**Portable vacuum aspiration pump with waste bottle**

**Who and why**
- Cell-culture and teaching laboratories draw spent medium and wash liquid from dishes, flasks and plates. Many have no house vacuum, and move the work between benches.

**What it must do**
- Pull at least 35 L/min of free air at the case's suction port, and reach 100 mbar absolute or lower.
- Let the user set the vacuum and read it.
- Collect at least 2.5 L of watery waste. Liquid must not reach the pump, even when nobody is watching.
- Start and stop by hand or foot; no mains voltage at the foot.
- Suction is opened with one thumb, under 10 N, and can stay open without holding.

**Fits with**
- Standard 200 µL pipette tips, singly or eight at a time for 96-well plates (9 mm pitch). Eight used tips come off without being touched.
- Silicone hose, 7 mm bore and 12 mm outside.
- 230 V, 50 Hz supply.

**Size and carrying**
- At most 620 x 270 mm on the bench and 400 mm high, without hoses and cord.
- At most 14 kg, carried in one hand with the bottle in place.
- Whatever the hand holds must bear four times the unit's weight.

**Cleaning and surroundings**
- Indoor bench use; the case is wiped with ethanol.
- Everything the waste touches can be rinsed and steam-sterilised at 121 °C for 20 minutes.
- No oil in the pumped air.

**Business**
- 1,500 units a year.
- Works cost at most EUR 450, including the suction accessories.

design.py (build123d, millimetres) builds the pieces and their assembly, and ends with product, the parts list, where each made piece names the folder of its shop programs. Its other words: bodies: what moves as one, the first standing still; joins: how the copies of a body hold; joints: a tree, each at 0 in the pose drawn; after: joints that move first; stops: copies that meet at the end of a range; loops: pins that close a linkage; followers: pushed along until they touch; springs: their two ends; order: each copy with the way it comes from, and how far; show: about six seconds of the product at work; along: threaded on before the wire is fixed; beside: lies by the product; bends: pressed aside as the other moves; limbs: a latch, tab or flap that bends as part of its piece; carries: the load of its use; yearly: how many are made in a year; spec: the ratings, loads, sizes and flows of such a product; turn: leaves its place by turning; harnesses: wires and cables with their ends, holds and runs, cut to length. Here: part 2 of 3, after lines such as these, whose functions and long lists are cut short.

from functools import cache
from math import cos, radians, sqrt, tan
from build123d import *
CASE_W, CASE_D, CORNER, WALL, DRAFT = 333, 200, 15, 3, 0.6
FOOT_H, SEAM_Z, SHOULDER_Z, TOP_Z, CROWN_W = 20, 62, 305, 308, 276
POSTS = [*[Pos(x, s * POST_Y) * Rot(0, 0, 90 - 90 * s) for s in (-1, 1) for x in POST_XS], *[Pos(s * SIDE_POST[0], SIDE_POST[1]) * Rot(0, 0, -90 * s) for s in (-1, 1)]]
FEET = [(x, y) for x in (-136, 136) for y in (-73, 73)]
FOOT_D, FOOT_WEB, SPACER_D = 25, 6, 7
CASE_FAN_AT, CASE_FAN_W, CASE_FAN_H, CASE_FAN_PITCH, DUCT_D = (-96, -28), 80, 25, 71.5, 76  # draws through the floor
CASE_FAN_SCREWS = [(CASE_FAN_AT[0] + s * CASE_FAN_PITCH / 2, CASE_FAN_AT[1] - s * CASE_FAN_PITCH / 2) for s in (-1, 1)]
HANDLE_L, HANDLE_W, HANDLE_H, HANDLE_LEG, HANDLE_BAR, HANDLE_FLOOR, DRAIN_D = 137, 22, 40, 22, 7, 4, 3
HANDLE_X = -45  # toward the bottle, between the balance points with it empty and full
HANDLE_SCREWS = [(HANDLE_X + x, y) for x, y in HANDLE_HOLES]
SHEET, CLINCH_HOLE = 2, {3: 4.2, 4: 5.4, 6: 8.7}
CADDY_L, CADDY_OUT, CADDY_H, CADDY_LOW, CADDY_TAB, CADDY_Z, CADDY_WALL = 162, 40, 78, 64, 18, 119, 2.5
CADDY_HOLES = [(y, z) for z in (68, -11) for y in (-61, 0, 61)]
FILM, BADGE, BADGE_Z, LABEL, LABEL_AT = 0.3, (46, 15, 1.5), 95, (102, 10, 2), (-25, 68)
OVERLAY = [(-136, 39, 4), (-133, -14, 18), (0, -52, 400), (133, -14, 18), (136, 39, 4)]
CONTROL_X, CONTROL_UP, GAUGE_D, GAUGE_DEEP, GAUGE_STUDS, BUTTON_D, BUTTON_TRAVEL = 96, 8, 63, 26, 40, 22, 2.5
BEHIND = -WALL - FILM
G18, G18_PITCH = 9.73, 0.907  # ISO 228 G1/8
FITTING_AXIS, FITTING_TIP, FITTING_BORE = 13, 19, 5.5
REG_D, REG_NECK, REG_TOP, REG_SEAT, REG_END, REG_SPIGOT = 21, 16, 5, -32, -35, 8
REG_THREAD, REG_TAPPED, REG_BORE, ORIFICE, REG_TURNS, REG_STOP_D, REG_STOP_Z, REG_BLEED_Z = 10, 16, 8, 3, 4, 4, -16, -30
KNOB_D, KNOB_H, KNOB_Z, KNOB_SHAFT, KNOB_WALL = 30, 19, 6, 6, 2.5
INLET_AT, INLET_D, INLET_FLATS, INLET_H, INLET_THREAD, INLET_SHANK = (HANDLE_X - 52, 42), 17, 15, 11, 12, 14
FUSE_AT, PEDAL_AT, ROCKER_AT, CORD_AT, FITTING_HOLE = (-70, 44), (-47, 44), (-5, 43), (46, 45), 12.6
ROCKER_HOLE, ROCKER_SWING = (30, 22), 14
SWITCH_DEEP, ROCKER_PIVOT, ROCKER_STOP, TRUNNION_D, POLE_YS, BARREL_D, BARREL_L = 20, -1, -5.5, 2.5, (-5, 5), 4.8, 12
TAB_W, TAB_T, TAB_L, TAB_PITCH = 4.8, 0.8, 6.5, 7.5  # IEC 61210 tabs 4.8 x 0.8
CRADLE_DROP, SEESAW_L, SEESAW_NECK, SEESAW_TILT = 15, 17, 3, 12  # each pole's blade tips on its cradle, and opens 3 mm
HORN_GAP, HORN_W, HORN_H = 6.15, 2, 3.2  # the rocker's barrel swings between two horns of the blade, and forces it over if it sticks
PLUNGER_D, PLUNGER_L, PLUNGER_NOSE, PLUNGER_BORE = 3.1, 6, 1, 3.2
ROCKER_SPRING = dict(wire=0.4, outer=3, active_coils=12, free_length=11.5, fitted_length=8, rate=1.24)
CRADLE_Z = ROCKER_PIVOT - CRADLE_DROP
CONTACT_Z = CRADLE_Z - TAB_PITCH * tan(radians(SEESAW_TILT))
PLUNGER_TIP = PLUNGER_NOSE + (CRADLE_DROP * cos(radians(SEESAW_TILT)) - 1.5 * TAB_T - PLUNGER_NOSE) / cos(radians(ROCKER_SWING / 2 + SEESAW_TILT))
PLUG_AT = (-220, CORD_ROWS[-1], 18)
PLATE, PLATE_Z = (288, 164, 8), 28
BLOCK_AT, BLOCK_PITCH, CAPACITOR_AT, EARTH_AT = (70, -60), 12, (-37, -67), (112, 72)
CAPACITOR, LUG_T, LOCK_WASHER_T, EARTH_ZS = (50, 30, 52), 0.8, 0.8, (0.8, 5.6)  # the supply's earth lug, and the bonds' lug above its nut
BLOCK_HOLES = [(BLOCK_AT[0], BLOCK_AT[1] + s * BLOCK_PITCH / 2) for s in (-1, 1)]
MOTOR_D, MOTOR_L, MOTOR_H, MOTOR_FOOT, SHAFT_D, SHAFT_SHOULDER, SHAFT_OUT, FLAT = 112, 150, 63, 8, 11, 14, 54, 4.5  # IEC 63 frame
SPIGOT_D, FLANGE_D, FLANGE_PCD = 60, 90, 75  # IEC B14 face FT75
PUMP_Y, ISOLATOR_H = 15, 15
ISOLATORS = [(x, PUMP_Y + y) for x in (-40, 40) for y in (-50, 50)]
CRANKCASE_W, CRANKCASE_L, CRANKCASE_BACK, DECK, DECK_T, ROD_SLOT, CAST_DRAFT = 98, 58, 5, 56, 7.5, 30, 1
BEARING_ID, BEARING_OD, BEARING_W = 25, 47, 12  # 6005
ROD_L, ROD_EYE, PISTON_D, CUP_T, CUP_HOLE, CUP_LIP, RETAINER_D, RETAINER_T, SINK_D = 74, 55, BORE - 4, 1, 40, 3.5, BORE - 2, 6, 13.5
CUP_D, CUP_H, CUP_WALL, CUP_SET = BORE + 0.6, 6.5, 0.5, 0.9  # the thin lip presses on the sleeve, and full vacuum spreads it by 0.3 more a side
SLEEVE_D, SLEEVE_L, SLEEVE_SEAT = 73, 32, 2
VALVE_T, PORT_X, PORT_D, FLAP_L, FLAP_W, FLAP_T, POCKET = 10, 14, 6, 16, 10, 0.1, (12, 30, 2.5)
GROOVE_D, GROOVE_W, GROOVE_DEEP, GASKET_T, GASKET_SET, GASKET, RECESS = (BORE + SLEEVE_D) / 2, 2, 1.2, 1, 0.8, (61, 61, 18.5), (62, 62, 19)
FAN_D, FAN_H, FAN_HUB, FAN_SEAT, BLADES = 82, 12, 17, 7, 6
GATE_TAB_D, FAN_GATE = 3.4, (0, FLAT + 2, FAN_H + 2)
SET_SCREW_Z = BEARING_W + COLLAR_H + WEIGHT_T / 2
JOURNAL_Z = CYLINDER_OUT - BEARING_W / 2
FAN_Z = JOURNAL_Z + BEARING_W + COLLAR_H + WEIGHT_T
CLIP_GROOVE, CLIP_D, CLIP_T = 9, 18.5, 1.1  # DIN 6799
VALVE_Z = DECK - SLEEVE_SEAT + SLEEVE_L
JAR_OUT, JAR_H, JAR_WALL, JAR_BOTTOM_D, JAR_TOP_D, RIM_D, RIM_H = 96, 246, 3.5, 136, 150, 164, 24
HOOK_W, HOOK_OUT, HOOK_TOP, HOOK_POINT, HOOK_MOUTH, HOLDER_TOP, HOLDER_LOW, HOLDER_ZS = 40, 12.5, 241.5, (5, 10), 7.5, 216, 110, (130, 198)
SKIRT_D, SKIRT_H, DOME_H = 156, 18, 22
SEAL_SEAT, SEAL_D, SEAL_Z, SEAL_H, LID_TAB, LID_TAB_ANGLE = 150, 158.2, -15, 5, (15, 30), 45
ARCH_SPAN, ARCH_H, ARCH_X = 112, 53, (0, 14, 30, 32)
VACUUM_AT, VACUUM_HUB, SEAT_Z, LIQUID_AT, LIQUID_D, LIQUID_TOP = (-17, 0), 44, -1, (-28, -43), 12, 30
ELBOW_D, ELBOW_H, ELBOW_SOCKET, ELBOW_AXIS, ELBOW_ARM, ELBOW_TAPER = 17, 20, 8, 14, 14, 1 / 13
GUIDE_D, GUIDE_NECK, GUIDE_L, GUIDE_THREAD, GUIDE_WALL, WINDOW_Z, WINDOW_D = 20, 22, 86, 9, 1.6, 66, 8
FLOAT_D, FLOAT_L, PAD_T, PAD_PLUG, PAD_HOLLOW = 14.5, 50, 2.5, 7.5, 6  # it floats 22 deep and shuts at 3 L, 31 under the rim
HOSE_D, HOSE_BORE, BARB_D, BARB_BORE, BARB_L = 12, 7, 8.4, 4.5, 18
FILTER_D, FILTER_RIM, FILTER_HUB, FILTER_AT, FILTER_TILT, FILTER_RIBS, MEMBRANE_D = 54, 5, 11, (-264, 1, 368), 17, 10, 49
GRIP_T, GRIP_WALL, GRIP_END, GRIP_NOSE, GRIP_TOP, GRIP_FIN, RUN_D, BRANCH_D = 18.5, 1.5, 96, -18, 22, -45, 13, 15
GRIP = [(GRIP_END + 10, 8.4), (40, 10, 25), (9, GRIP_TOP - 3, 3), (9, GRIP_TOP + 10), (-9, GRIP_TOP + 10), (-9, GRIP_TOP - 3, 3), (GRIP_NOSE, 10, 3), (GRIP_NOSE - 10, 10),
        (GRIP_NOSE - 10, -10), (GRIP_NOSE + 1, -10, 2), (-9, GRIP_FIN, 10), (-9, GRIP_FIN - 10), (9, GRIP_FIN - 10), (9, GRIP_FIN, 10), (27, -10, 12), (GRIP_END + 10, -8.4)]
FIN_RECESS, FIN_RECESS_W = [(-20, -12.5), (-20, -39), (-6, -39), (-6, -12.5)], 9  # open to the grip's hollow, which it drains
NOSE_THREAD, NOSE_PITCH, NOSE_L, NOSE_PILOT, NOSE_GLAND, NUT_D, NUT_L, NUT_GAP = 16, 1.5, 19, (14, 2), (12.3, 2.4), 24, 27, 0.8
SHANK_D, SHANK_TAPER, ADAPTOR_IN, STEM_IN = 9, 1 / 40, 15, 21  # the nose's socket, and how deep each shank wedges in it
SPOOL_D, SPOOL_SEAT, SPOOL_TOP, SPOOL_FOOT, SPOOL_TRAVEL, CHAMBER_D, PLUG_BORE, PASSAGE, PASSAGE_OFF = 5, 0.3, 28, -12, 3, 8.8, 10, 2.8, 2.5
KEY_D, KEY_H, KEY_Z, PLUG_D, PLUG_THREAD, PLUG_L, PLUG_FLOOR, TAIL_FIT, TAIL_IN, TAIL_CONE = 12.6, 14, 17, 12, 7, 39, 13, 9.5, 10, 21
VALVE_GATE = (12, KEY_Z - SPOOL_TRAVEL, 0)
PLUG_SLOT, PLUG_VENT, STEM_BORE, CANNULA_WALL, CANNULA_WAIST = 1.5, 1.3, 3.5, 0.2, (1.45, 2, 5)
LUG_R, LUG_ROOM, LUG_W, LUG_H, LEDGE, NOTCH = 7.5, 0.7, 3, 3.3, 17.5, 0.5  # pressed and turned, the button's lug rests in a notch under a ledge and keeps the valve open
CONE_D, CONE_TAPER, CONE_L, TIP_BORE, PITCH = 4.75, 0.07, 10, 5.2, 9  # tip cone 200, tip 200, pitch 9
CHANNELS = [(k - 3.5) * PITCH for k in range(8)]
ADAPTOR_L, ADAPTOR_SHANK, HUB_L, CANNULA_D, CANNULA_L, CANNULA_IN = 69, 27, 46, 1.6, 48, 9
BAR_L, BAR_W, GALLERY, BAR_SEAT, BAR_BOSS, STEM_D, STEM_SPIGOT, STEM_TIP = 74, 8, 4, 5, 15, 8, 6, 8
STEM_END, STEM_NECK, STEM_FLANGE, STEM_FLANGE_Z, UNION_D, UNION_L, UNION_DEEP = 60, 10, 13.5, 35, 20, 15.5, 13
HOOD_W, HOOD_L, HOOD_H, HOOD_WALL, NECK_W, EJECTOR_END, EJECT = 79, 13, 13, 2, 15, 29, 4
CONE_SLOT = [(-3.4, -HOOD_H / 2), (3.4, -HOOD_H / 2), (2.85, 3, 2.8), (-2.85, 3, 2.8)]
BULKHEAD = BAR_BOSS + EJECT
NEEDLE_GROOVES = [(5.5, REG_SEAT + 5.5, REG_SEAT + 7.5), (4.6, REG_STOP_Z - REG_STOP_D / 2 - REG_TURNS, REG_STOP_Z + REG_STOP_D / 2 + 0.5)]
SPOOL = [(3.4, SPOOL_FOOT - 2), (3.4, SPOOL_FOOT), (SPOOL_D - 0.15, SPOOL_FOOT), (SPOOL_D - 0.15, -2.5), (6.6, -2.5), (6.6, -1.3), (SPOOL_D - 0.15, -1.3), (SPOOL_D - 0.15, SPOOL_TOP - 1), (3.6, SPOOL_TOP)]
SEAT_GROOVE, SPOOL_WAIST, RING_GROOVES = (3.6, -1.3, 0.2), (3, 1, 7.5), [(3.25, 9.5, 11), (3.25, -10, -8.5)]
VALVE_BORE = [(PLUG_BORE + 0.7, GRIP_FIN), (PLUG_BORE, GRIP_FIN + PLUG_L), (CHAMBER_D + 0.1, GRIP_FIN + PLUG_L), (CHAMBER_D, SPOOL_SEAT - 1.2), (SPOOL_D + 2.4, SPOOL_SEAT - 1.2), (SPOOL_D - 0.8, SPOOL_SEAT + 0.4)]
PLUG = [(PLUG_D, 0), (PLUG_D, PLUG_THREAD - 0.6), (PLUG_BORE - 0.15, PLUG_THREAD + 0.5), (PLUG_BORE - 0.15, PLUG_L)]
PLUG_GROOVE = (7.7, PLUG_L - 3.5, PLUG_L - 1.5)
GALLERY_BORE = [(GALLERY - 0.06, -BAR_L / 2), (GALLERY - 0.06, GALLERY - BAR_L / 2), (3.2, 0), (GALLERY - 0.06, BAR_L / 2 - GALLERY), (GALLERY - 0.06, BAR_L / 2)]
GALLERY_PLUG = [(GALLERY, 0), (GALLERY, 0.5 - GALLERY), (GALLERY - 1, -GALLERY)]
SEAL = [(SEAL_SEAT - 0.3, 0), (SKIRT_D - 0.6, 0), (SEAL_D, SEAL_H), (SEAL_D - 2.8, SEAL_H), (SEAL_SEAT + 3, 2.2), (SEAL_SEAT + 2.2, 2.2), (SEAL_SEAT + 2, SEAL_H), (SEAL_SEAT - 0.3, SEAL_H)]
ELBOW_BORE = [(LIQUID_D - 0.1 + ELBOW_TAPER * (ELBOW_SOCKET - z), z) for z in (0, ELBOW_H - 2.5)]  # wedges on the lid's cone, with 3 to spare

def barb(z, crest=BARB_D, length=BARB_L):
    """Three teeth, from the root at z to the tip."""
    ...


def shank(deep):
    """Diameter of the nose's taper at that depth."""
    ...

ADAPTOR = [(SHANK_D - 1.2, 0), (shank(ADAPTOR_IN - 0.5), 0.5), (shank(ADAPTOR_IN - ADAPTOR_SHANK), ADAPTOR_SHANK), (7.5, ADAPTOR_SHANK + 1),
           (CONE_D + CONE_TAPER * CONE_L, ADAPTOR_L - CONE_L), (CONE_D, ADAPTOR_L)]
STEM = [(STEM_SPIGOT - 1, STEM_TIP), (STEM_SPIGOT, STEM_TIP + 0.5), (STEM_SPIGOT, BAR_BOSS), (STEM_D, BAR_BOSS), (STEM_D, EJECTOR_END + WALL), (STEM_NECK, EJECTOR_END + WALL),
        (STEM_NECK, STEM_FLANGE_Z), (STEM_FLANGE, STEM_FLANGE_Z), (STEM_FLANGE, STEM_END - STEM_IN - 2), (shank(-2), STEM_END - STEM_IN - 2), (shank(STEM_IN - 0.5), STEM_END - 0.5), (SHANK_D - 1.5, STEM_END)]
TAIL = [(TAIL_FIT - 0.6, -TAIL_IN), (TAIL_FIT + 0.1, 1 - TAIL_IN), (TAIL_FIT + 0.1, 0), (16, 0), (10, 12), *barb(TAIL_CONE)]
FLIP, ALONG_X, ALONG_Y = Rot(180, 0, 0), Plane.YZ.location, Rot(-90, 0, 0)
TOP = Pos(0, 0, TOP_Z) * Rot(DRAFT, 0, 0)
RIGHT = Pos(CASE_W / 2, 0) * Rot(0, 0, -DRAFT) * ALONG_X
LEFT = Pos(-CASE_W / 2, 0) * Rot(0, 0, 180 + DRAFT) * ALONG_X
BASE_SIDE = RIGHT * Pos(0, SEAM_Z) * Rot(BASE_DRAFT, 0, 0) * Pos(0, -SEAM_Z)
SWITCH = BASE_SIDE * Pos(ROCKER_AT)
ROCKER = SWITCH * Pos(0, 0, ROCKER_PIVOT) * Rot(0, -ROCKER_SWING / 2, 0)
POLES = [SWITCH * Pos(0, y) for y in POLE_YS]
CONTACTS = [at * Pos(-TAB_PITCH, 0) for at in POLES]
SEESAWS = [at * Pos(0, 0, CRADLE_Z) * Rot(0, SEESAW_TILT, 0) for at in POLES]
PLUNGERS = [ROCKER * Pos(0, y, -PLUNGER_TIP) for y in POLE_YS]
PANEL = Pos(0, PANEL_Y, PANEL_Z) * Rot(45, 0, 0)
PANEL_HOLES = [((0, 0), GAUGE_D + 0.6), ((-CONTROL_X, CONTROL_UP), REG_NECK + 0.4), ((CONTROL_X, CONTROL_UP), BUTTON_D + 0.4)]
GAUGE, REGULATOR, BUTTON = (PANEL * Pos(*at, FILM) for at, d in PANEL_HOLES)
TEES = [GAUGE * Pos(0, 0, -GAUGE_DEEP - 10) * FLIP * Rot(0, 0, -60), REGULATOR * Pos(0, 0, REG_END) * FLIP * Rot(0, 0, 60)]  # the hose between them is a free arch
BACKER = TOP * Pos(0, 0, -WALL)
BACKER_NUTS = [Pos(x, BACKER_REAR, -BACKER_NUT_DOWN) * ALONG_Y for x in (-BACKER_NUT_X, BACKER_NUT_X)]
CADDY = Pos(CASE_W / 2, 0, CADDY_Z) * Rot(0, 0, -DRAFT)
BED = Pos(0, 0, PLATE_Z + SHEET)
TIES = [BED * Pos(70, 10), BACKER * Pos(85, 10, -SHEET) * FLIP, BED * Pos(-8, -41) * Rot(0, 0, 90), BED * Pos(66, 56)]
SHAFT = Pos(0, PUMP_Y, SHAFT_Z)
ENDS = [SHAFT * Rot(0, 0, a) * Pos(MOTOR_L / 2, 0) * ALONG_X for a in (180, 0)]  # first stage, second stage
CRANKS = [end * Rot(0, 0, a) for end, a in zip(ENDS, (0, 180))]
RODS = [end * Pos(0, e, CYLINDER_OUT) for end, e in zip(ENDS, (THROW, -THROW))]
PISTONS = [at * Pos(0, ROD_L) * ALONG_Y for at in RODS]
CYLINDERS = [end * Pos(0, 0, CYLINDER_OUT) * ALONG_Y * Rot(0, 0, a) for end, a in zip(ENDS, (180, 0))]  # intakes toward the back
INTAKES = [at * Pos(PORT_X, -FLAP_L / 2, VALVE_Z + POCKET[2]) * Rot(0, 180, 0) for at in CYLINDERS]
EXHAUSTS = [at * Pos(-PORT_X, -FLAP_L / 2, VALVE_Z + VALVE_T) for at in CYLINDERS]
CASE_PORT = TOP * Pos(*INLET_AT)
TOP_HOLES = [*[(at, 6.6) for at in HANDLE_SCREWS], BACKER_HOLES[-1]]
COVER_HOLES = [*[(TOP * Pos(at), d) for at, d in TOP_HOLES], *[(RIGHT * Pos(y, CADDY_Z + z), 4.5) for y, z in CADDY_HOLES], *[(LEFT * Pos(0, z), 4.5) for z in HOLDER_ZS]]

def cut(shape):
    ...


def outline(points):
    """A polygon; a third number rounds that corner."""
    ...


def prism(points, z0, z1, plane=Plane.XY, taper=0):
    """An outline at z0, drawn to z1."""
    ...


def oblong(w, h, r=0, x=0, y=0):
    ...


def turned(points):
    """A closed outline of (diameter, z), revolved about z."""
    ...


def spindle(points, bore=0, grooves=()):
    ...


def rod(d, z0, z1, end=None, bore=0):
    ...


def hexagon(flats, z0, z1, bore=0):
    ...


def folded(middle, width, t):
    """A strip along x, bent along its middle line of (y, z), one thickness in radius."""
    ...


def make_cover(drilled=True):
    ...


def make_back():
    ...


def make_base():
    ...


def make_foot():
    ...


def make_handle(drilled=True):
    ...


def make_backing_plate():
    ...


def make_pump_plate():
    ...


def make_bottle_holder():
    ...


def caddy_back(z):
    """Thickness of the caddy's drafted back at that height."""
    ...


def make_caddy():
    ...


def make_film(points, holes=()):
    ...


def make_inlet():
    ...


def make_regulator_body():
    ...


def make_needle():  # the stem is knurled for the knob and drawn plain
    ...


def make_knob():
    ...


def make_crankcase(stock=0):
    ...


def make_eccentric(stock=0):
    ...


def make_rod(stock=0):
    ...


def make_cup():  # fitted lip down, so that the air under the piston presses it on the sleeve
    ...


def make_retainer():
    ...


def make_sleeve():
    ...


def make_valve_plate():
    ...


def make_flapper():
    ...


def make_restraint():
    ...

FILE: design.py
# ---- Liquid path
def make_bottle():
    step, w = JAR_H - RIM_H, 2 * JAR_WALL
    with BuildPart() as p:
        add(turned([(0, 7), (48, 7), (52, 5), (108, 0), (JAR_BOTTOM_D, 0, 10), (JAR_TOP_D, step), (RIM_D - 0.6, step, 2), (RIM_D, JAR_H), (0, JAR_H)]))
        hook = JAR_OUT - HOOK_OUT  # the bottle stands on the bench, and hangs by this pocket when the case is lifted
        add(prism(oblong(13, HOOK_W + 7.5, 2, x=hook - 0.8), JAR_H, step, taper=DRAFT))
        cut(prism(oblong(HOOK_MOUTH, HOOK_W + 3, x=hook), step, step + 8, taper=18))
        cut(prism(oblong(SHEET + 0.9, HOOK_W + 1, x=hook), step, JAR_H - WALL, taper=DRAFT))
        cut(turned([(0, 7 + JAR_WALL), (50, 7 + JAR_WALL), (54, 5 + JAR_WALL), (108, JAR_WALL), (JAR_BOTTOM_D - w, JAR_WALL, 6.5), (JAR_TOP_D - w, step + JAR_WALL, 2),
                    (RIM_D - w - 0.4, step + JAR_WALL), (RIM_D - w, JAR_H - 2), (RIM_D - w + 1.5, JAR_H), (0, JAR_H)]))
    return p.part


def arch(inset):
    """The lid's hollow grip."""
    a, b, c, d = ARCH_X
    with BuildPart() as p:
        with BuildSketch(Plane.YZ):
            Ellipse(ARCH_SPAN / 2 - inset, ARCH_H - inset)
        extrude(amount=d)
        add(prism([(a + inset, 0), (d - inset, 0), (c - inset, ARCH_H + 1), (b + inset, ARCH_H + 1)], -RIM_D, RIM_D, Plane.XZ), mode=Mode.INTERSECT)
        if inset:
            fillet(p.edges().filter_by_position(Axis.Z, 1, ARCH_H), inset / 2)
    return p.part


def hose_taper(z):
    return [(BARB_D + 0.4, z), (HOSE_BORE + 0.2, z + BARB_L)]


def make_lid():
    ceiling, rib = DOME_H - JAR_WALL, SEAL_Z + SEAL_H + 0.3
    with BuildPart() as p:
        add(spindle([(SKIRT_D - 2, -SKIRT_H), (SKIRT_D, 2 - SKIRT_H), (SKIRT_D, rib + 2), (SEAL_SEAT, rib + 2, 1), (SEAL_SEAT, 0, 1), (RIM_D, 0),
                     (RIM_D - 0.1, JAR_WALL, 1), (136, JAR_WALL, 6), (76, DOME_H, 15)], grooves=[(SEAL_SEAT, SEAL_Z, rib)]))
        add(Rot(0, 0, LID_TAB_ANGLE) * prism(oblong(2 * LID_TAB[0], LID_TAB[1], 8, x=RIM_D / 2), 0, JAR_WALL, taper=1))
        dome, grip = p.part, arch(0)
        add(grip)
        fillet(new_edges(dome, grip, combined=p.part).filter_by(lambda e: abs(e.center().Y) < ARCH_SPAN / 2 - WALL), WALL / 2)
        cut(spindle([(SEAL_SEAT - 6, -SKIRT_H), (SEAL_SEAT - 6.6, 0, JAR_WALL / 2), (134, 0, 9), (74, ceiling, 12)]))
        cut(arch(WALL))
        with Locations(VACUUM_AT):
            add(spindle([(10.5, SEAT_Z), (11.5, ceiling, WALL / 2), (16, ceiling), (13, DOME_H), (12, VACUUM_HUB), *hose_taper(VACUUM_HUB)]))
            add(spindle([(GUIDE_NECK + 5, ceiling - GUIDE_THREAD), (GUIDE_NECK + 5.4, ceiling, WALL / 2), (GUIDE_NECK + 9, ceiling), (GUIDE_NECK + 9, ceiling + 1)], bore=GUIDE_NECK))
            cut(spindle([(7.4, SEAT_Z), (6.6, VACUUM_HUB - 4), (BARB_BORE + 0.5, VACUUM_HUB - 2), (BARB_BORE, VACUUM_HUB + BARB_L)]))
        with Locations(LIQUID_AT):
            add(spindle([(11.5, -44), (LIQUID_D + 18 * ELBOW_TAPER, LIQUID_TOP - 18), (LIQUID_D, LIQUID_TOP)]))
            cut(rod(8.4, -44, LIQUID_TOP, end=7))
            cut(prism([(-8, -48), (8, -48), (8, -25)], -8, 8, Plane.XZ))
    return p.part


def make_lid_seal():  # 60 Shore A; the lip bends 0.7 in the bottle's mouth, and room air presses it on
    return turned(SEAL)


def make_elbow():
    with BuildPart() as p:
        add(spindle([(ELBOW_D, 0), (ELBOW_D, ELBOW_H - 0.6, 2), (1, ELBOW_H)]))
        with Locations(Pos(0, 0, ELBOW_AXIS) * ALONG_X):
            add(spindle([(10, 0), (10, ELBOW_ARM - 1), *barb(ELBOW_ARM, BARB_D + 0.4)]))
            cut(rod(BARB_BORE - 0.2, 0, ELBOW_ARM + BARB_L, end=BARB_BORE + 0.4))
        cut(spindle(ELBOW_BORE))
    return p.part


def make_float_guide(windows=True):
    with BuildPart() as p:
        add(turned([(WINDOW_D, 0), (GUIDE_D - 1.5, 0.3), (GUIDE_D, GUIDE_L - GUIDE_THREAD - 4), (GUIDE_NECK, GUIDE_L - GUIDE_THREAD), (GUIDE_NECK, GUIDE_L), (WINDOW_D, GUIDE_L)]))
        cut(rod(GUIDE_D - 2 * GUIDE_WALL - 1.6, GUIDE_WALL, GUIDE_L, end=GUIDE_D - 2 * GUIDE_WALL))
        if windows:
            cut(Pos(0, 0, WINDOW_Z) * ALONG_X * rod(WINDOW_D, -GUIDE_D, GUIDE_D))
    return p.part


def make_float():
    with BuildPart() as p:
        add(spindle([(FLOAT_D - 1, 0, 1), (FLOAT_D, FLOAT_L)]))
        cut(rod(FLOAT_D - 3, 1, FLOAT_L, end=FLOAT_D - 2))
    return p.part


def make_float_pad():  # 60 Shore A; shuts the vacuum port; its barbs hold the air in the float against full vacuum
    with BuildPart() as p:
        add(spindle([*barb(0, FLOAT_D - 0.8, -PAD_PLUG)[::-1], (FLOAT_D, 0), (FLOAT_D - 0.5, PAD_T)]))
        cut(rod(PAD_HOLLOW, -PAD_PLUG, 0, end=PAD_HOLLOW - 0.3))
    return p.part


def make_filter_shell(tongue):
    """The outlet half's tongue enters the inlet half's rim and pinches the membrane."""
    with BuildPart() as p:
        add(spindle([(FILTER_D, 0), (FILTER_D - 0.4, FILTER_RIM, 1), (13, FILTER_HUB), *hose_taper(FILTER_HUB)]))
        if tongue:
            add(rod(MEMBRANE_D + 0.4, -1, 0))
        else:
            cut(rod(MEMBRANE_D + 0.6, 0, 1.2))
        cut(spindle([(46.4, -1), (46, FILTER_RIM - 1.5), (BARB_BORE + 0.5, FILTER_HUB - 1.5), (BARB_BORE, FILTER_HUB + BARB_L)]))
        if tongue:  # ribs that carry the membrane
            rib = prism(oblong(20.8, 1.2, x=13.6), FILTER_HUB, -1, taper=1) & spindle([(MEMBRANE_D, -1), (MEMBRANE_D, FILTER_RIM - 1), (6, FILTER_HUB - 1)])
            with PolarLocations(0, FILTER_RIBS):
                add(rib)
    return p.part


def make_hose(start, end, through=()):
    """Silicone hose from the root of one barb to the root of another, in pairs of tangent arcs."""
    stations = [(spot(start, z=BARB_L), way(start)), *[(spot(at), way(at)) for at in through], (spot(end, z=BARB_L), -way(end))]
    with BuildPart() as p:
        with BuildLine():
            Line(spot(start), stations[0][0])
            for (a, u), (b, v) in zip(stations, stations[1:]):
                along, bent = (b - a).dot(u + v), 2 - 2 * u.dot(v)
                middle = (a + b + (u - v) * (sqrt(along ** 2 + bent * (b - a).length ** 2) - along) / bent) / 2
                first = TangentArc(a, middle, tangent=u)
                TangentArc(middle, b, tangent=first % 1)
            Line(stations[-1][0], spot(end))
        with BuildSketch(Plane(start)):
            Circle(HOSE_D / 2)
            Circle(HOSE_BORE / 2, mode=Mode.SUBTRACT)
        sweep()
    return p.part


# ---- Suction kit
def grip_half(inset):
    with BuildPart() as p:
        with BuildSketch():
            add(outline(GRIP))
            if inset:
                offset(amount=-inset)
        extrude(amount=GRIP_T / 2 - inset)
        kept = lambda c: GRIP_NOSE - 8 < c.X < GRIP_END + 8 and GRIP_FIN - 8 < c.Y < GRIP_TOP + 8
        fillet([e for e in p.edges().group_by(Axis.Z)[-1] if kept(e.center())], 7 - inset)
        low, high = GRIP_FIN + inset, LEDGE if inset else GRIP_TOP
        ends = oblong(GRIP_END - GRIP_NOSE - 2 * inset, high - low, 0, (GRIP_END + GRIP_NOSE) / 2, (high + low) / 2)
        add(prism(ends, 0, GRIP_T, taper=1), mode=Mode.INTERSECT)
    return p.part


def grip_openings(out=0):
    ends = ((ALONG_X, RUN_D, GRIP_NOSE - out), (ALONG_X, RUN_D, GRIP_END - 2), (ALONG_Y, BRANCH_D, GRIP_FIN - out))
    recess = prism(FIN_RECESS, 0, FIN_RECESS_W / 2, taper=3)
    return [*(axis * rod(d + 0.05, z, z + 2 + out) for axis, d, z in ends), ALONG_Y * rod(KEY_D + 0.25, LEDGE - 1, GRIP_TOP + out), recess, recess.mirror(Plane.XY)]


@cache
def make_grip_shell(upper):
    if not upper:
        return make_grip_shell(True).mirror(Plane.XY)
    with BuildPart() as p:
        add(grip_half(0))
        cut(grip_half(GRIP_WALL))
        cut(grip_openings())
        low, reach = KEY_Z - SPOOL_TRAVEL - 0.3, LUG_R + LUG_ROOM  # clear of the gate's vestige on the lug's tip
        cut(ALONG_Y * rod(2 * reach + 0.2, low, LEDGE))
        cut(prism([(0, low), (reach, low), (reach, GRIP_TOP - 1), (0, GRIP_TOP - 1)], 0, LUG_W / 2 + 0.3))  # the lug's blind keyway, its notch and its stop
        cut(prism(oblong(LUG_W + 0.4, 2 * NOTCH, y=LEDGE), 0, reach))
        add(prism(oblong(GRIP_WALL, LEDGE - low + NOTCH, 0, -(LUG_W + GRIP_WALL) / 2, (LEDGE + low + NOTCH) / 2), KEY_D / 2 + 0.1, reach + 0.1))
    return p.part


def make_valve_body(machined=True):
    mouth, top = GRIP_NOSE - NOSE_L, KEY_Z - SPOOL_TRAVEL
    pilot = [(NOSE_PILOT[0], mouth), (NOSE_PILOT[0], mouth + NOSE_PILOT[1]), (NOSE_THREAD, mouth + NOSE_PILOT[1])]
    with BuildPart() as p:
        add(ALONG_X * spindle([*pilot, (NOSE_THREAD, GRIP_NOSE), (RUN_D, GRIP_NOSE), (RUN_D, GRIP_END)]))
        add(ALONG_Y * spindle([(BRANCH_D, GRIP_FIN), (BRANCH_D, GRIP_FIN + 10), (13.6, -3), (10, 3), (10, top)]))
        add(Pos(VALVE_GATE[0], 0) * ALONG_Y * rod(GATE_TAB_D, 0, VALVE_GATE[1]))  # gate tab, in the grip's hollow and away from the seals
        with Locations(ALONG_X):
            cut(rod(SHANK_D, mouth, -6, end=shank(-6 - mouth)))
            cut(spindle([(8, 6), (TAIL_FIT, GRIP_END - TAIL_IN), (TAIL_FIT, GRIP_END)]))
            cut([Pos(-PASSAGE_OFF, 0) * rod(PASSAGE, -7, 0), Pos(PASSAGE_OFF, 0) * rod(PASSAGE, 0, 7)])  # in under the seat, out above it
        with Locations(ALONG_Y):
            cut(spindle([*VALVE_BORE, (SPOOL_D - 0.5, top - 1.2), (SPOOL_D + 0.6, top)]))
            if machined:
                cut([rod(SPOOL_D, -1, top), rod(PLUG_D, GRIP_FIN, GRIP_FIN + PLUG_THREAD + 1.5)])
    return p.part


def make_spool():
    return spindle(SPOOL, grooves=[SEAT_GROOVE, SPOOL_WAIST, *RING_GROOVES])


def make_thumb_key():  # it stays in the grip by its lug; the spool only bears in it, and comes out behind the plug
    with BuildPart() as p:
        add(spindle([(KEY_D, 0), (KEY_D - 0.3, KEY_H, 1)]))
        add(prism(oblong(LUG_R, LUG_W, x=LUG_R / 2), 0, LUG_H, taper=DRAFT))
        with PolarLocations(KEY_D / 2 + 0.3, 12):  # flutes for the twist
            cut(rod(1.6, GRIP_TOP + SPOOL_TRAVEL - KEY_Z, KEY_H, end=1.9))
        cut(rod(SPOOL_D + 0.2, 0, SPOOL_TOP - KEY_Z, end=SPOOL_D))
    return p.part


def make_plug():  # its tip seats in the body; the spring's room breathes through the slot
    with BuildPart() as p:
        add(spindle(PLUG, bore=PLUG_VENT, grooves=[PLUG_GROOVE]))
        cut(spindle([(SPOOL_D, PLUG_FLOOR), (SPOOL_D, PLUG_L - 0.4), (SPOOL_D + 0.8, PLUG_L)]))
        cut(prism(oblong(2 * PLUG_D, PLUG_SLOT), 0, PLUG_SLOT))
    return p.part


def make_nose_nut():  # it seats on the body's mouth; an adaptor's shank squeezes the ring 18% in a smooth gland
    seat = NOSE_L - NUT_GAP
    with BuildPart() as p:
        add(spindle([(NUT_D - 0.5, 0), (NUT_D - 1, NUT_L - 9), (15, NUT_L)], bore=SHANK_D + 0.5))
        with PolarLocations(NUT_D / 2 + 7, 8):
            cut(rod(15.4, 0, NUT_L, end=16.4))
        cut([rod(NOSE_THREAD, 0, seat - 1), rod(NOSE_PILOT[0] + 0.25, 0, seat), rod(NOSE_GLAND[0], 0, seat + NOSE_GLAND[1])])
    return p.part


def make_union_nut():  # goes on the nose in place of the nose nut, and draws the head's taper home by its flange
    with BuildPart() as p:
        add(spindle([(UNION_D, 0), (UNION_D - 0.3, UNION_DEEP), (UNION_D - 4, UNION_L)], bore=STEM_NECK + 0.3))
        with PolarLocations(UNION_D / 2 + 1, 16, 360 / 32):
            cut(rod(2.8, 0, UNION_L, end=3.2))
        cut(rod(NOSE_THREAD, 0, UNION_DEEP))
    return p.part


def make_tail():
    return spindle(TAIL, bore=BARB_BORE)


def make_tip_adaptor():
    with BuildPart() as p:
        add(spindle(ADAPTOR))
        cut(spindle([(6, 0), (5.4, ADAPTOR_SHANK - 2), (4.4, ADAPTOR_SHANK), (2.4, ADAPTOR_L)]))
    return p.part


def make_needle_hub():
    with BuildPart() as p:
        add(rod(8, 0, HUB_L, end=4))
        cut(spindle([(TIP_BORE, 0), (TIP_BORE - CONE_TAPER * CONE_L, CONE_L), (2.2, HUB_L - CANNULA_IN - 1), (CANNULA_D, HUB_L - CANNULA_IN)]))
        cut(Pos(0, 0, HUB_L - CANNULA_IN) * make_cannula(bore=0))
    return p.part


def make_cannula(bore=CANNULA_D - 2 * CANNULA_WALL):  # its waist keys it in the hub
    return spindle([(CANNULA_D, 0), (CANNULA_D, CANNULA_L)], bore, [CANNULA_WAIST])


def make_spring(wire, outer, fitted_length, **_):  # drawn as the tube that its coils fill
    return rod(outer, 0, fitted_length, bore=outer - 2 * wire)


def make_stem():
    return spindle(STEM, bore=STEM_BORE)


def make_gallery_plug():
    return spindle(GALLERY_PLUG)


def make_manifold():
    half = BAR_W / 2
    with BuildPart() as p:
        add(prism(oblong(BAR_W, BAR_W, 2), -BAR_L / 2, BAR_L / 2, Plane.XZ))
        with Locations(ALONG_X):
            add(spindle([(11, 0), (10.8, BAR_SEAT), (9.3, BAR_SEAT), (9, BAR_BOSS)]))
            cut(spindle([(3.5, 0), (4.4, STEM_TIP - 0.5), (STEM_SPIGOT - 0.06, STEM_TIP - 0.5), (STEM_SPIGOT + 0.1, BAR_BOSS)]))
            with Locations([(y, 0) for y in CHANNELS]):
                add(rod(CONE_D, -half - CONE_L, 1 - half, end=CONE_D + CONE_TAPER * (CONE_L + 1)))
                cut(rod(2.4, -half - CONE_L, 0, end=2.1))
        cut(ALONG_Y * spindle(GALLERY_BORE))
    return p.part


def ejector_pocket():
    """Room for the manifold's stroke, and a slot for each cone."""
    top = HOOD_H / 2
    with BuildPart() as p:
        add(prism(oblong(BAR_W + EJECT + 1, HOOD_W - 2 * HOOD_WALL + 0.4, x=EJECT / 2 + 0.2), -top, top - HOOD_WALL, taper=1))
        with Locations([(0, y) for y in CHANNELS]):
            add(prism(CONE_SLOT, -BAR_W, 0, Plane.YZ))
    return p.part


def make_ejector(drilled=True):
    front, top = -BAR_W / 2 - HOOD_WALL, HOOD_H / 2
    with BuildPart() as p:
        add(prism(oblong(HOOD_L, HOOD_W + 0.6, 2.5, x=front + HOOD_L / 2), -top, top, taper=1))
        fillet(p.faces().sort_by(Axis.Z)[-1].edges(), 2)
        cut(prism(oblong(1.2, HOOD_W - 5, x=front + HOOD_L / 2), top, top - 0.4, taper=20))
        add(prism([(-NECK_W / 2 - 0.8, -top), (NECK_W / 2 + 0.8, -top), (NECK_W / 2 + 0.5, 8, 6), (-NECK_W / 2 - 0.5, 8, 6)], -2, EJECTOR_END + WALL, Plane.YZ))
        for x, width, high in ((1.5, 13, 17), (EJECTOR_END + 1.5, 14, 21)):  # thumb fins
            fin = prism([(-width / 2, 5), (width / 2, 5), (4, high, 3.5), (-4, high, 3.5)], x - 2, x + 2, Plane.YZ)
            add(fin & prism([(x - 1.4, 5), (x + 1.4, 5), (x + 0.8, high), (x - 0.8, high)], -width, width, Plane.XZ))
        cut(ejector_pocket())
        hollow = prism([(-6.2, -top), (6.2, -top), (5.9, 6, 4), (-5.9, 6, 4)], -1, EJECTOR_END + 1, Plane.YZ)
        for a, b in ((-0.4, BULKHEAD + 0.07), (BULKHEAD + HOOD_WALL, EJECTOR_END)):
            cut(hollow & prism(oblong(b - a, NECK_W, x=(a + b) / 2), -top, top, taper=DRAFT))
        add(prism(oblong(100, 100, x=EJECTOR_END + WALL - 50), -top, 30, taper=DRAFT), mode=Mode.INTERSECT)
        if drilled:
            cut(ALONG_X * rod(STEM_D + 0.2, BAR_BOSS, EJECTOR_END + WALL))
    return p.part


# ---- Bought parts, by their outsides
SCREW_HEADS = {"ISO4762": {4: (7, 4), 5: (8.5, 5), 6: (10, 6)}, "ISO7380": {3: (5.7, 1.65), 4: (7.6, 2.2), 6: (10.5, 3.3)}, "ISO7045": {3: (5.6, 2.4), 4: (8, 3.1)}, "TAPPING": {4.2: (8, 3.5)}}


def make_screw(kind, d, length):
    with BuildPart() as p:
        add(rod(d, -length, 0))
        across, high = SCREW_HEADS.get(kind, {}).get(d, (0, 0))
        if kind == "ISO10642":
            add(rod(d, -0.62 * d, 0, end=2.24 * d))
        elif high:
            add(spindle([(across, 0), (across, high, 0.3 if kind == "ISO4762" else 0.7 * high)]))
        cut(hexagon(0.6 * d, high - 0.35 * d, high))
    return p.part


def make_clinch_nut(d, across, high):
    return spindle([(CLINCH_HOLE[d], -0.9), (CLINCH_HOLE[d], 0), (across, 0), (across, high)], bore=d)


def make_o_ring(bore, cord):
    return Torus((bore + cord) / 2, cord / 2)


def make_clip():
    return rod(CLIP_D, 0, CLIP_T, bore=CLIP_GROOVE) - prism(oblong(CLIP_D, 7.6, x=CLIP_D / 2), 0, CLIP_T)


def make_isolator():
    return spindle([(20, 0), (20, ISOLATOR_H), (6, ISOLATOR_H), (6, ISOLATOR_H + 18)]) - rod(6, 0, 7)


def make_case_fan():
    with BuildPart() as p:
        add(prism(oblong(CASE_FAN_W, CASE_FAN_W, 4), 0, CASE_FAN_H))
        cut(rod(DUCT_D, 0, CASE_FAN_H, bore=40))
        with PolarLocations(0, 2, angular_range=180):
            add(prism(oblong(CASE_FAN_W, 4), CASE_FAN_H - 3, CASE_FAN_H))
        with GridLocations(CASE_FAN_PITCH, CASE_FAN_PITCH, 2, 2):
            Hole(2.25)
    return p.part


def make_motor():
    with BuildPart() as p:
        add(prism(oblong(100, 122, 5), -MOTOR_H, MOTOR_FOOT - MOTOR_H))
        add(prism(oblong(90, 50), -MOTOR_H, 0))
        with Locations([SHAFT.inverse() * end for end in ENDS]):
            add(spindle([(MOTOR_D, -MOTOR_L / 2), (MOTOR_D, -22, 5), (FLANGE_D, -22), (FLANGE_D, 0), (SPIGOT_D - 0.04, 0), (SPIGOT_D - 0.04, 2.5)]))
            cut(rod(SHAFT_SHOULDER + 0.06, -MOTOR_L / 2, 3))
            with PolarLocations(FLANGE_PCD / 2, 4, 45):
                cut(rod(5, -13, 0))
        with Locations([(x, y - PUMP_Y, -MOTOR_H) for x, y in ISOLATORS]):
            cut(rod(7, 0, MOTOR_FOOT))
    return p.part


def make_motor_shaft():
    with BuildPart() as p:
        add(ALONG_X * rod(SHAFT_D - 0.03, -MOTOR_L / 2 - SHAFT_OUT, MOTOR_L / 2 + SHAFT_OUT))
        add(ALONG_X * rod(SHAFT_SHOULDER, -MOTOR_L / 2 - JOURNAL_Z, MOTOR_L / 2 + JOURNAL_Z))
        with Locations([SHAFT.inverse() * crank for crank in CRANKS]):
            cut(prism(oblong(SHAFT_D, 4, y=FLAT + 2), SHAFT_OUT / 2, SHAFT_OUT))
            cut(Pos(0, 0, FAN_Z + FAN_H) * rod(CLIP_D, 0, CLIP_T + 0.05, bore=CLIP_GROOVE))
    return p.part


def make_gauge():
    with BuildPart() as p:
        add(spindle([(G18, -GAUGE_DEEP - 18), (G18, -GAUGE_DEEP - 10), (14, -GAUGE_DEEP - 10), (14, -GAUGE_DEEP), (GAUGE_D, -GAUGE_DEEP), (GAUGE_D, 0), (70, 0), (70, 4.5, 1.5)]))
        cut([rod(59, -6, 5), rod(61, 1, 2.5)])
        with GridLocations(GAUGE_STUDS, 0, 2, 1):
            add(rod(4, -GAUGE_DEEP - 8, -GAUGE_DEEP))
    return p.part


def make_dial():
    with BuildPart() as p:
        add(rod(59, -6, -4, bore=2.1))
        with BuildSketch(Plane.XY.offset(-4)):
            with PolarLocations(19, 31, -45, 270, endpoint=True):
                Rectangle(2.5, 0.4)
            with PolarLocations(20, 7, -45, 270, endpoint=True):
                Rectangle(7, 0.7)
        extrude(amount=-0.3, mode=Mode.SUBTRACT)
    return p.part


def make_pointer():
    with BuildPart() as p:
        add(spindle([(2, -6), (2, -3), (6, -3), (6, -2)]))
        add(prism([(-13, -1.5), (24, -0.4), (24, 0.4), (-13, 1.5)], -3, -2.4))
    return p.part


def make_gauge_clamp():
    reach, low = GAUGE_D / 2 + 5, -GAUGE_DEEP - 1.25
    with BuildPart() as p:
        add(Rot(0, 0, 90) * folded([(-reach, BEHIND), (-reach, low), (reach, low), (reach, BEHIND)], 22, 1.5))
        Hole(7.5)
        with GridLocations(GAUGE_STUDS, 0, 2, 1):
            Hole(2.25)
    return p.part


def make_fitting(male):
    """A G1/8 male elbow or a G1/8 female branch tee, with barbs for the 7 hose."""
    with BuildPart() as p:
        add(prism(oblong(14, 14, 2), 0, FITTING_AXIS + 6))
        if male:
            add(rod(G18, -7, 0))
        else:
            cut(rod(G18, 0, 9))
        with Locations([Pos(0, 0, FITTING_AXIS) * Rot(0, a, 0) for a in ((90,) if male else (90, -90))]):
            add(spindle(barb(7, length=FITTING_TIP - 7)))
            cut(rod(FITTING_BORE, 0, FITTING_TIP))
        cut(rod(FITTING_BORE + 0.5, -7, FITTING_AXIS + 3))
    return p.part


def make_muffler():
    with BuildPart() as p:
        add(spindle([(G18, -7), (G18, 0), (16, 0), (16, 28, 3)]))
        cut(rod(6, -7, 24))
        with Locations([Pos(0, 0, z) * ALONG_X for z in (8, 14, 20)]):
            cut(rod(3, -9, 9))
    return p.part


def make_switch():
    with BuildPart() as p:
        add(spindle([(19, -32), (19, -16), (BUTTON_D, -16), (BUTTON_D, 0), (26, 0), (26, 0.8), (22, 2.4)]))
        cut(rod(18.2, -3 - BUTTON_TRAVEL, 3))
    return p.part


def make_mains_switch():
    w, h = ROCKER_HOLE
    with BuildPart() as p:
        add(prism(oblong(w + 3, h + 4, 1.5), 0, 2))
        add(prism(oblong(w - 0.4, h - 0.4, 1.5), -SWITCH_DEEP, 0))
        add(prism([(-w / 2 - 0.6, -WALL - 0.1), (0, -60), (w / 2 + 0.6, -WALL - 0.1)], -4, 4, Plane.XZ) & prism(oblong(40, 10), -10, 0))  # snap barbs
        cut(prism(oblong(w - 4, h - 3.8), ROCKER_STOP, 2))
        cut(Pos(0, 0, ROCKER_PIVOT) * ALONG_Y * rod(TRUNNION_D, 0.5 - h / 2, h / 2 - 0.5))
        with Locations([(0, y) for y in POLE_YS]):  # a chamber for each pole, with a rib on which the open blade rests
            cut(prism(oblong(SEESAW_L + 2, TAB_W + 1), 2 - SWITCH_DEEP, ROCKER_STOP))
            add(Pos(TAB_PITCH, 0) * make_tab(CONTACT_Z, out=0))
            with Locations((0, 0), (-TAB_PITCH, 0)):
                cut(make_tab(CONTACT_Z))
    return p.part


def make_rocker():
    half, side = ROCKER_HOLE[0] / 2 - 2.5, ROCKER_HOLE[1] / 2 - 2
    with BuildPart() as p:
        add(prism([(-half, -3), (half, -3), (half, 2), (0, 1.2, 20), (-half, 2)], -side, side, Plane.XZ))
        add(ALONG_Y * rod(TRUNNION_D - 0.1, -side - 1.3, side + 1.3))
        with Locations([(0, y) for y in POLE_YS]):  # a barrel for each spring and plunger
            add(rod(BARREL_D, -BARREL_L, 0))
            cut(rod(PLUNGER_BORE, -BARREL_L, PLUNGER_L + ROCKER_SPRING["fitted_length"] - PLUNGER_TIP))
    return p.part

def make_plunger():
    with BuildPart() as p:
        with Locations((0, 0, PLUNGER_NOSE)):
            Sphere(PLUNGER_NOSE)
        add(spindle([(2 * PLUNGER_NOSE, PLUNGER_NOSE), (PLUNGER_D, 2 * PLUNGER_NOSE), (PLUNGER_D, PLUNGER_L)]))
    return p.part


def make_tab(z, out=TAB_L):
    """A terminal through the switch's floor, its upper edge rounded about z."""
    with BuildPart() as p:
        add(prism(oblong(TAB_T, TAB_W), -SWITCH_DEEP - out, z))
        add(Pos(0, 0, z) * ALONG_Y * rod(TAB_T, -TAB_W / 2, TAB_W / 2))
    return p.part


def make_cradle():
    with BuildPart() as p:
        add(make_tab(CRADLE_Z))
        with GridLocations(0, TAB_W - TAB_T, 1, 2):  # ears, which stand in the blade's notches
            add(prism(oblong(TAB_T, TAB_T), CRADLE_Z, CRADLE_Z + 2 * TAB_T))
    return p.part


def make_contact_blade():  # drawn without its silver contact tip and the slits that its horns are bent from
    with BuildPart() as p:
        with BuildSketch(Plane.XY.offset(TAB_T / 2)):
            Rectangle(SEESAW_L, TAB_W)
            with GridLocations(0, TAB_W, 1, 2):
                Rectangle(1.5, TAB_W - SEESAW_NECK, mode=Mode.SUBTRACT)
        extrude(amount=TAB_T)
        with Locations((0, 0, 1.5 * TAB_T)), GridLocations(HORN_GAP + TAB_T, 0, 2, 1):
            add(prism(oblong(TAB_T, HORN_W), 0, HORN_H))
    return p.part


def make_pedal_switch():
    with BuildPart() as p:
        add(spindle([(18, -28), (18, -14), (24, -14), (24, -WALL), (12, -WALL), (12, 6.5)]))
        cut([rod(8.5, -1, 6.5, bore=4), rod(2, -1, 6.5)])  # the spout for the pedal's air tube
    return p.part


def make_air_pedal():
    with BuildPart() as p:
        add(spindle([(90, 0), (84, 30, 6)]))
        add(Pos(0, 0, 10) * ALONG_X * rod(4, 38, 56))  # the spout for its air tube
        cut(Pos(0, 0, 10) * ALONG_X * rod(2, 46, 56))
    return p.part


def make_capacitor():
    with BuildPart() as p:
        add(prism(oblong(*CAPACITOR[:2], 2, x=CAPACITOR[0] / 2 + 7), 0, CAPACITOR[2]))
        add(prism(oblong(16, 12, 2, x=2), 0, 3))
        Hole(2.25)
    return p.part


def make_terminal_block():
    with BuildPart() as p:
        add(prism(oblong(20, 3 * BLOCK_PITCH, 1), 0, 15))
        with GridLocations(0, BLOCK_PITCH, 1, 2):
            Hole(1.7)
        with GridLocations(11, BLOCK_PITCH, 2, 3):
            cut(rod(4.5, 11, 15))
    return p.part


def make_tie_mount():
    with BuildPart() as p:
        add([prism(oblong(19, 19, 1), 0, 1.5), prism(oblong(6, 10), 0, 5)])
        cut(prism(oblong(6, 4.5), 1.5, 3.5))
    return p.part


def make_mains_plug():
    with BuildPart() as p:
        add(spindle([(10, 0), (14, 18), (36, 30), (36, 48)]))
        with GridLocations(19, 0, 2, 1):
            add(rod(4.8, 48, 67))
    return p.part


def spot(frame, x=0, y=0, z=0):
    return (frame * Pos(x, y, z)).position


def way(frame, x=0, y=0, z=1):
    return spot(frame, x, y, z) - frame.position


if __name__ == "__main__":
    foot, m4_screw, m4_nut, m4_washer = make_foot(), make_screw("ISO7380", 4, 12), hexagon(7, 0, 3.2, 4), rod(9, 0, 0.8, bore=4.3)
    m3_clinch, m4_clinch, m6_clinch = make_clinch_nut(3, 6.3, 1.5), make_clinch_nut(4, 7.9, 2), make_clinch_nut(6, 11, 4)
    inside = [at * Pos(0, 0, -WALL) * FLIP for at, d in COVER_HOLES[len(TOP_HOLES):]]
    under_bed = lambda at: Pos(*at, PLATE_Z) * FLIP
    everywhere = lambda piece, places: [at * piece for at in places]
    assembly = Compound(children=[
        Location() * make_base(),  # Base-1
        Location() * make_cover(),  # Cover-1
        Location() * make_back(),  # Back-1
        *[Pos(at) * foot for at in FEET],  # Foot
        *everywhere(rod(SPACER_D, FOOT_H - FOOT_WEB, FOOT_H, bore=4.3), map(Pos, FEET)),  # Foot spacer
        *everywhere(make_screw("ISO7045", 4, 20), [Pos(*at, FOOT_H - FOOT_WEB - 0.8) * FLIP for at in FEET]),  # Foot screw
        *everywhere(m4_washer, [*(Pos(*at, FOOT_H - FOOT_WEB) * FLIP for at in FEET), *inside]),  # Washer
        *everywhere(make_screw("TAPPING", 4.2, 16), [at * Pos(0, 0, SEAM_Z) * FLIP for at in POSTS]),  # Case screw
        TOP * Pos(HANDLE_X, 0) * make_handle(),  # Handle-1
        *everywhere(rod(11, 0, 1, bore=6), [TOP * Pos(*at, HANDLE_FLOOR) for at in HANDLE_SCREWS]),  # Sealing washer
        *everywhere(make_screw("ISO4762", 6, 16), [TOP * Pos(*at, HANDLE_FLOOR + 1) for at in HANDLE_SCREWS]),  # Handle screw
        BACKER * make_backing_plate(),  # Backing plate-1
        CADDY * make_caddy(),  # Caddy-1
        LEFT * make_bottle_holder(),  # Bottle holder-1
        *[RIGHT * Pos(y, CADDY_Z + z, caddy_back(z)) * m4_screw for y, z in CADDY_HOLES],  # Screw
        *[LEFT * Pos(0, z, SHEET) * m4_screw for z in HOLDER_ZS],  # Screw
        *[BACKER * at * Pos(0, 0, WALL) * m4_screw for at in BACKER_NUTS],  # Screw
        *[at * Pos(0, 0, 0.8) * m4_nut for at in inside],  # Nut
        *[GAUGE * Pos(s * GAUGE_STUDS / 2, 0, -GAUGE_DEEP - 2) * FLIP * m4_nut for s in (-1, 1)],  # Nut
        BED * Pos(*EARTH_AT, EARTH_ZS[0] + LUG_T + LOCK_WASHER_T) * m4_nut,  # Nut-11
        *everywhere(rod(8, 0, LOCK_WASHER_T, bore=4.3), [BED * Pos(*EARTH_AT, z) for z in (0, *(z + LUG_T for z in EARTH_ZS))]),  # Lock washer
        BED * Pos(*EARTH_AT, EARTH_ZS[1] + LUG_T + LOCK_WASHER_T) * hexagon(7, 0, 5, 4),  # Earth lock nut-1
        PANEL * make_film(OVERLAY, PANEL_HOLES),  # Overlay-1
        Pos(0, -CASE_D / 2, BADGE_Z) * Rot(90, 0, 0) * make_film(oblong(*BADGE)),  # Badge-1
        RIGHT * Pos(LABEL_AT) * make_film(oblong(*LABEL)),  # Side label-1
        CASE_PORT * make_inlet(),  # Inlet barb-1
        CASE_PORT * Pos(0, 0, -WALL - SHEET) * FLIP * hexagon(18, 0, 6, INLET_THREAD),  # Inlet nut-1
        GAUGE * make_gauge(),  # Gauge-1
        GAUGE * make_dial(),  # Gauge dial-1
        GAUGE * Rot(0, 0, -45) * make_pointer(),  # Gauge pointer-1
        GAUGE * rod(61, 1, 2.5),  # Gauge window-1
        GAUGE * make_gauge_clamp(),  # Gauge clamp-1
        REGULATOR * make_regulator_body(),  # Regulator body-1
        REGULATOR * hexagon(24, 0, 4, REG_NECK),  # Regulator nut-1
        REGULATOR * make_needle(),  # Regulator needle-1
        REGULATOR * Pos(0, 0, NEEDLE_GROOVES[0][1] + 1) * make_o_ring(5.5, 1.5),  # Needle O-ring-1
        REGULATOR * Pos(REG_D / 2, 0, REG_STOP_Z) * ALONG_X * make_screw("ISO4762", REG_STOP_D, 8),  # Stop screw-1
        REGULATOR * Pos(0, 0, KNOB_Z) * make_knob(),  # Knob-1
        *everywhere(make_fitting(male=False), TEES),  # Tee
        BUTTON * make_switch(),  # Switch-1
        BUTTON * rod(18, -3, 2.4),  # Switch button-1
        BUTTON * hexagon(25, BEHIND - 3, BEHIND, BUTTON_D),  # Switch nut-1
        BASE_SIDE * Pos(FUSE_AT) * spindle([(10, -28), (10, -12), (12, -12), (12, 0), (15.5, 0), (15.5, 6.5, 1.5)]),  # Fuse holder-1
        BASE_SIDE * Pos(FUSE_AT) * hexagon(15, -WALL - 3, -WALL, 12),  # Fuse nut-1
        BASE_SIDE * Pos(PEDAL_AT) * make_pedal_switch(),  # Pedal switch-1
        BASE_SIDE * Pos(PEDAL_AT) * spindle([(15.5, 0), (15.5, 6.5, 1)], bore=12),  # Pedal switch nut-1
        SWITCH * make_mains_switch(),  # Mains switch-1
        ROCKER * make_rocker(),  # Mains rocker-1
        *everywhere(make_plunger(), PLUNGERS),  # Rocker plunger
        *everywhere(make_spring(**ROCKER_SPRING), [at * Pos(0, 0, PLUNGER_L) for at in PLUNGERS]),  # Rocker spring
        *everywhere(make_contact_blade(), SEESAWS),  # Contact blade
        *everywhere(make_cradle(), POLES),  # Cradle terminal
        *everywhere(make_tab(CONTACT_Z), CONTACTS),  # Contact terminal
        BASE_SIDE * Pos(CORD_AT) * spindle([(11, -9), (13.6, -WALL - 0.1), (12.2, -WALL - 0.1), (12.2, -1), (15, -1), (14, 2)], bore=6.6),  # Strain relief-1
        Pos(PLUG_AT) * Rot(0, -90, 0) * make_mains_plug(),  # Mains plug-1
        Pos(0, 0, PLATE_Z) * make_pump_plate(),  # Pump plate-1
        *everywhere(m3_clinch, map(under_bed, BLOCK_HOLES)),  # Clinch nut M3
        *everywhere(m4_clinch, [*(BED * Pos(at) for at in FEET), under_bed(CAPACITOR_AT), *(BACKER * at * Pos(0, 0, -SHEET) * FLIP for at in BACKER_NUTS)]),  # Clinch nut M4
        *everywhere(m4_clinch, map(under_bed, CASE_FAN_SCREWS)),  # Clinch nut M4
        *everywhere(m6_clinch, [BACKER * Pos(*at, -SHEET) * FLIP for at in HANDLE_SCREWS]),  # Clinch nut M6
        Pos(*EARTH_AT, PLATE_Z) * rod(4, 0, 18),  # Earth stud-1
        BED * Pos(CAPACITOR_AT) * make_capacitor(),  # Capacitor-1
        BED * Pos(*CAPACITOR_AT, 3) * make_screw("ISO7045", 4, 8),  # Capacitor screw-1
        BED * Pos(BLOCK_AT) * make_terminal_block(),  # Terminal block-1
        *everywhere(make_screw("ISO7045", 3, 20), [BED * Pos(*at, 15) for at in BLOCK_HOLES]),  # Block screw
        *everywhere(make_isolator(), [BED * Pos(at) for at in ISOLATORS]),  # Isolator
        *everywhere(make_screw("ISO7380", 6, 8), map(under_bed, ISOLATORS)),  # Isolator screw
        BED * Pos(CASE_FAN_AT) * make_case_fan(),  # Case fan-1
        *everywhere(make_screw("ISO7045", 4, 30), [BED * Pos(*at, CASE_FAN_H) for at in CASE_FAN_SCREWS]),  # Case fan screw
        *everywhere(hexagon(10, 0, 7, 6), [BED * Pos(*at, ISOLATOR_H + MOTOR_FOOT) for at in ISOLATORS]),  # Lock nut
        *everywhere(make_tie_mount(), TIES),  # Tie mount
        SHAFT * make_motor(),  # Motor-1
        SHAFT * make_motor_shaft(),  # Motor shaft-1
        *everywhere(make_crankcase(), ENDS),  # Crankcase
        *everywhere(make_screw("ISO4762", 5, 14), [end * Pos(0, 0, CRANKCASE_BACK) * at for end in ENDS for at in PolarLocations(FLANGE_PCD / 2, 4, 45)]),  # Flange screw
        *everywhere(make_eccentric(), [at * Pos(0, 0, JOURNAL_Z) for at in CRANKS]),  # Eccentric
        *everywhere(make_screw("ISO4026", 6, 12), [at * Pos(0, FLAT + 12, JOURNAL_Z + SET_SCREW_Z) * ALONG_Y for at in CRANKS]),  # Set screw
        *everywhere(rod(32, 0, BEARING_W, bore=BEARING_ID), [at * Pos(0, 0, -BEARING_W / 2) for at in RODS]),  # Bearing inner ring
        *everywhere(rod(BEARING_OD, 0, BEARING_W, bore=32.1), [at * Pos(0, 0, -BEARING_W / 2) for at in RODS]),  # Bearing outer ring
        *everywhere(make_rod(), RODS),  # Piston rod
        *everywhere(make_cup(), [at * Pos(0, 0, (CUP_T + CUP_SET) / 2) * FLIP for at in PISTONS]),  # Piston cup
        *everywhere(make_retainer(), PISTONS),  # Retainer
        *everywhere(make_screw("ISO10642", 6, 16), [at * Pos(0, 0, RETAINER_T) for at in PISTONS]),  # Retainer screw
        *everywhere(make_sleeve(), [at * Pos(0, 0, DECK - SLEEVE_SEAT) for at in CYLINDERS]),  # Sleeve
        *everywhere(make_o_ring(GROOVE_D - 1.5, 1.5), [at * Pos(0, 0, VALVE_Z + GROOVE_DEEP / 2) for at in CYLINDERS]),  # Sleeve O-ring
        *everywhere(make_valve_plate(), [at * Pos(0, 0, VALVE_Z) for at in CYLINDERS]),  # Valve plate
        *everywhere(make_flapper(), INTAKES + EXHAUSTS),  # Flapper
        *everywhere(rod(7, 0, 0.5, bore=3.2), [at * Pos(0, 0, FLAP_T) for at in INTAKES]),  # Keeper
        *everywhere(make_restraint(), [at * Pos(0, 0, FLAP_T) for at in EXHAUSTS]),  # Restraint
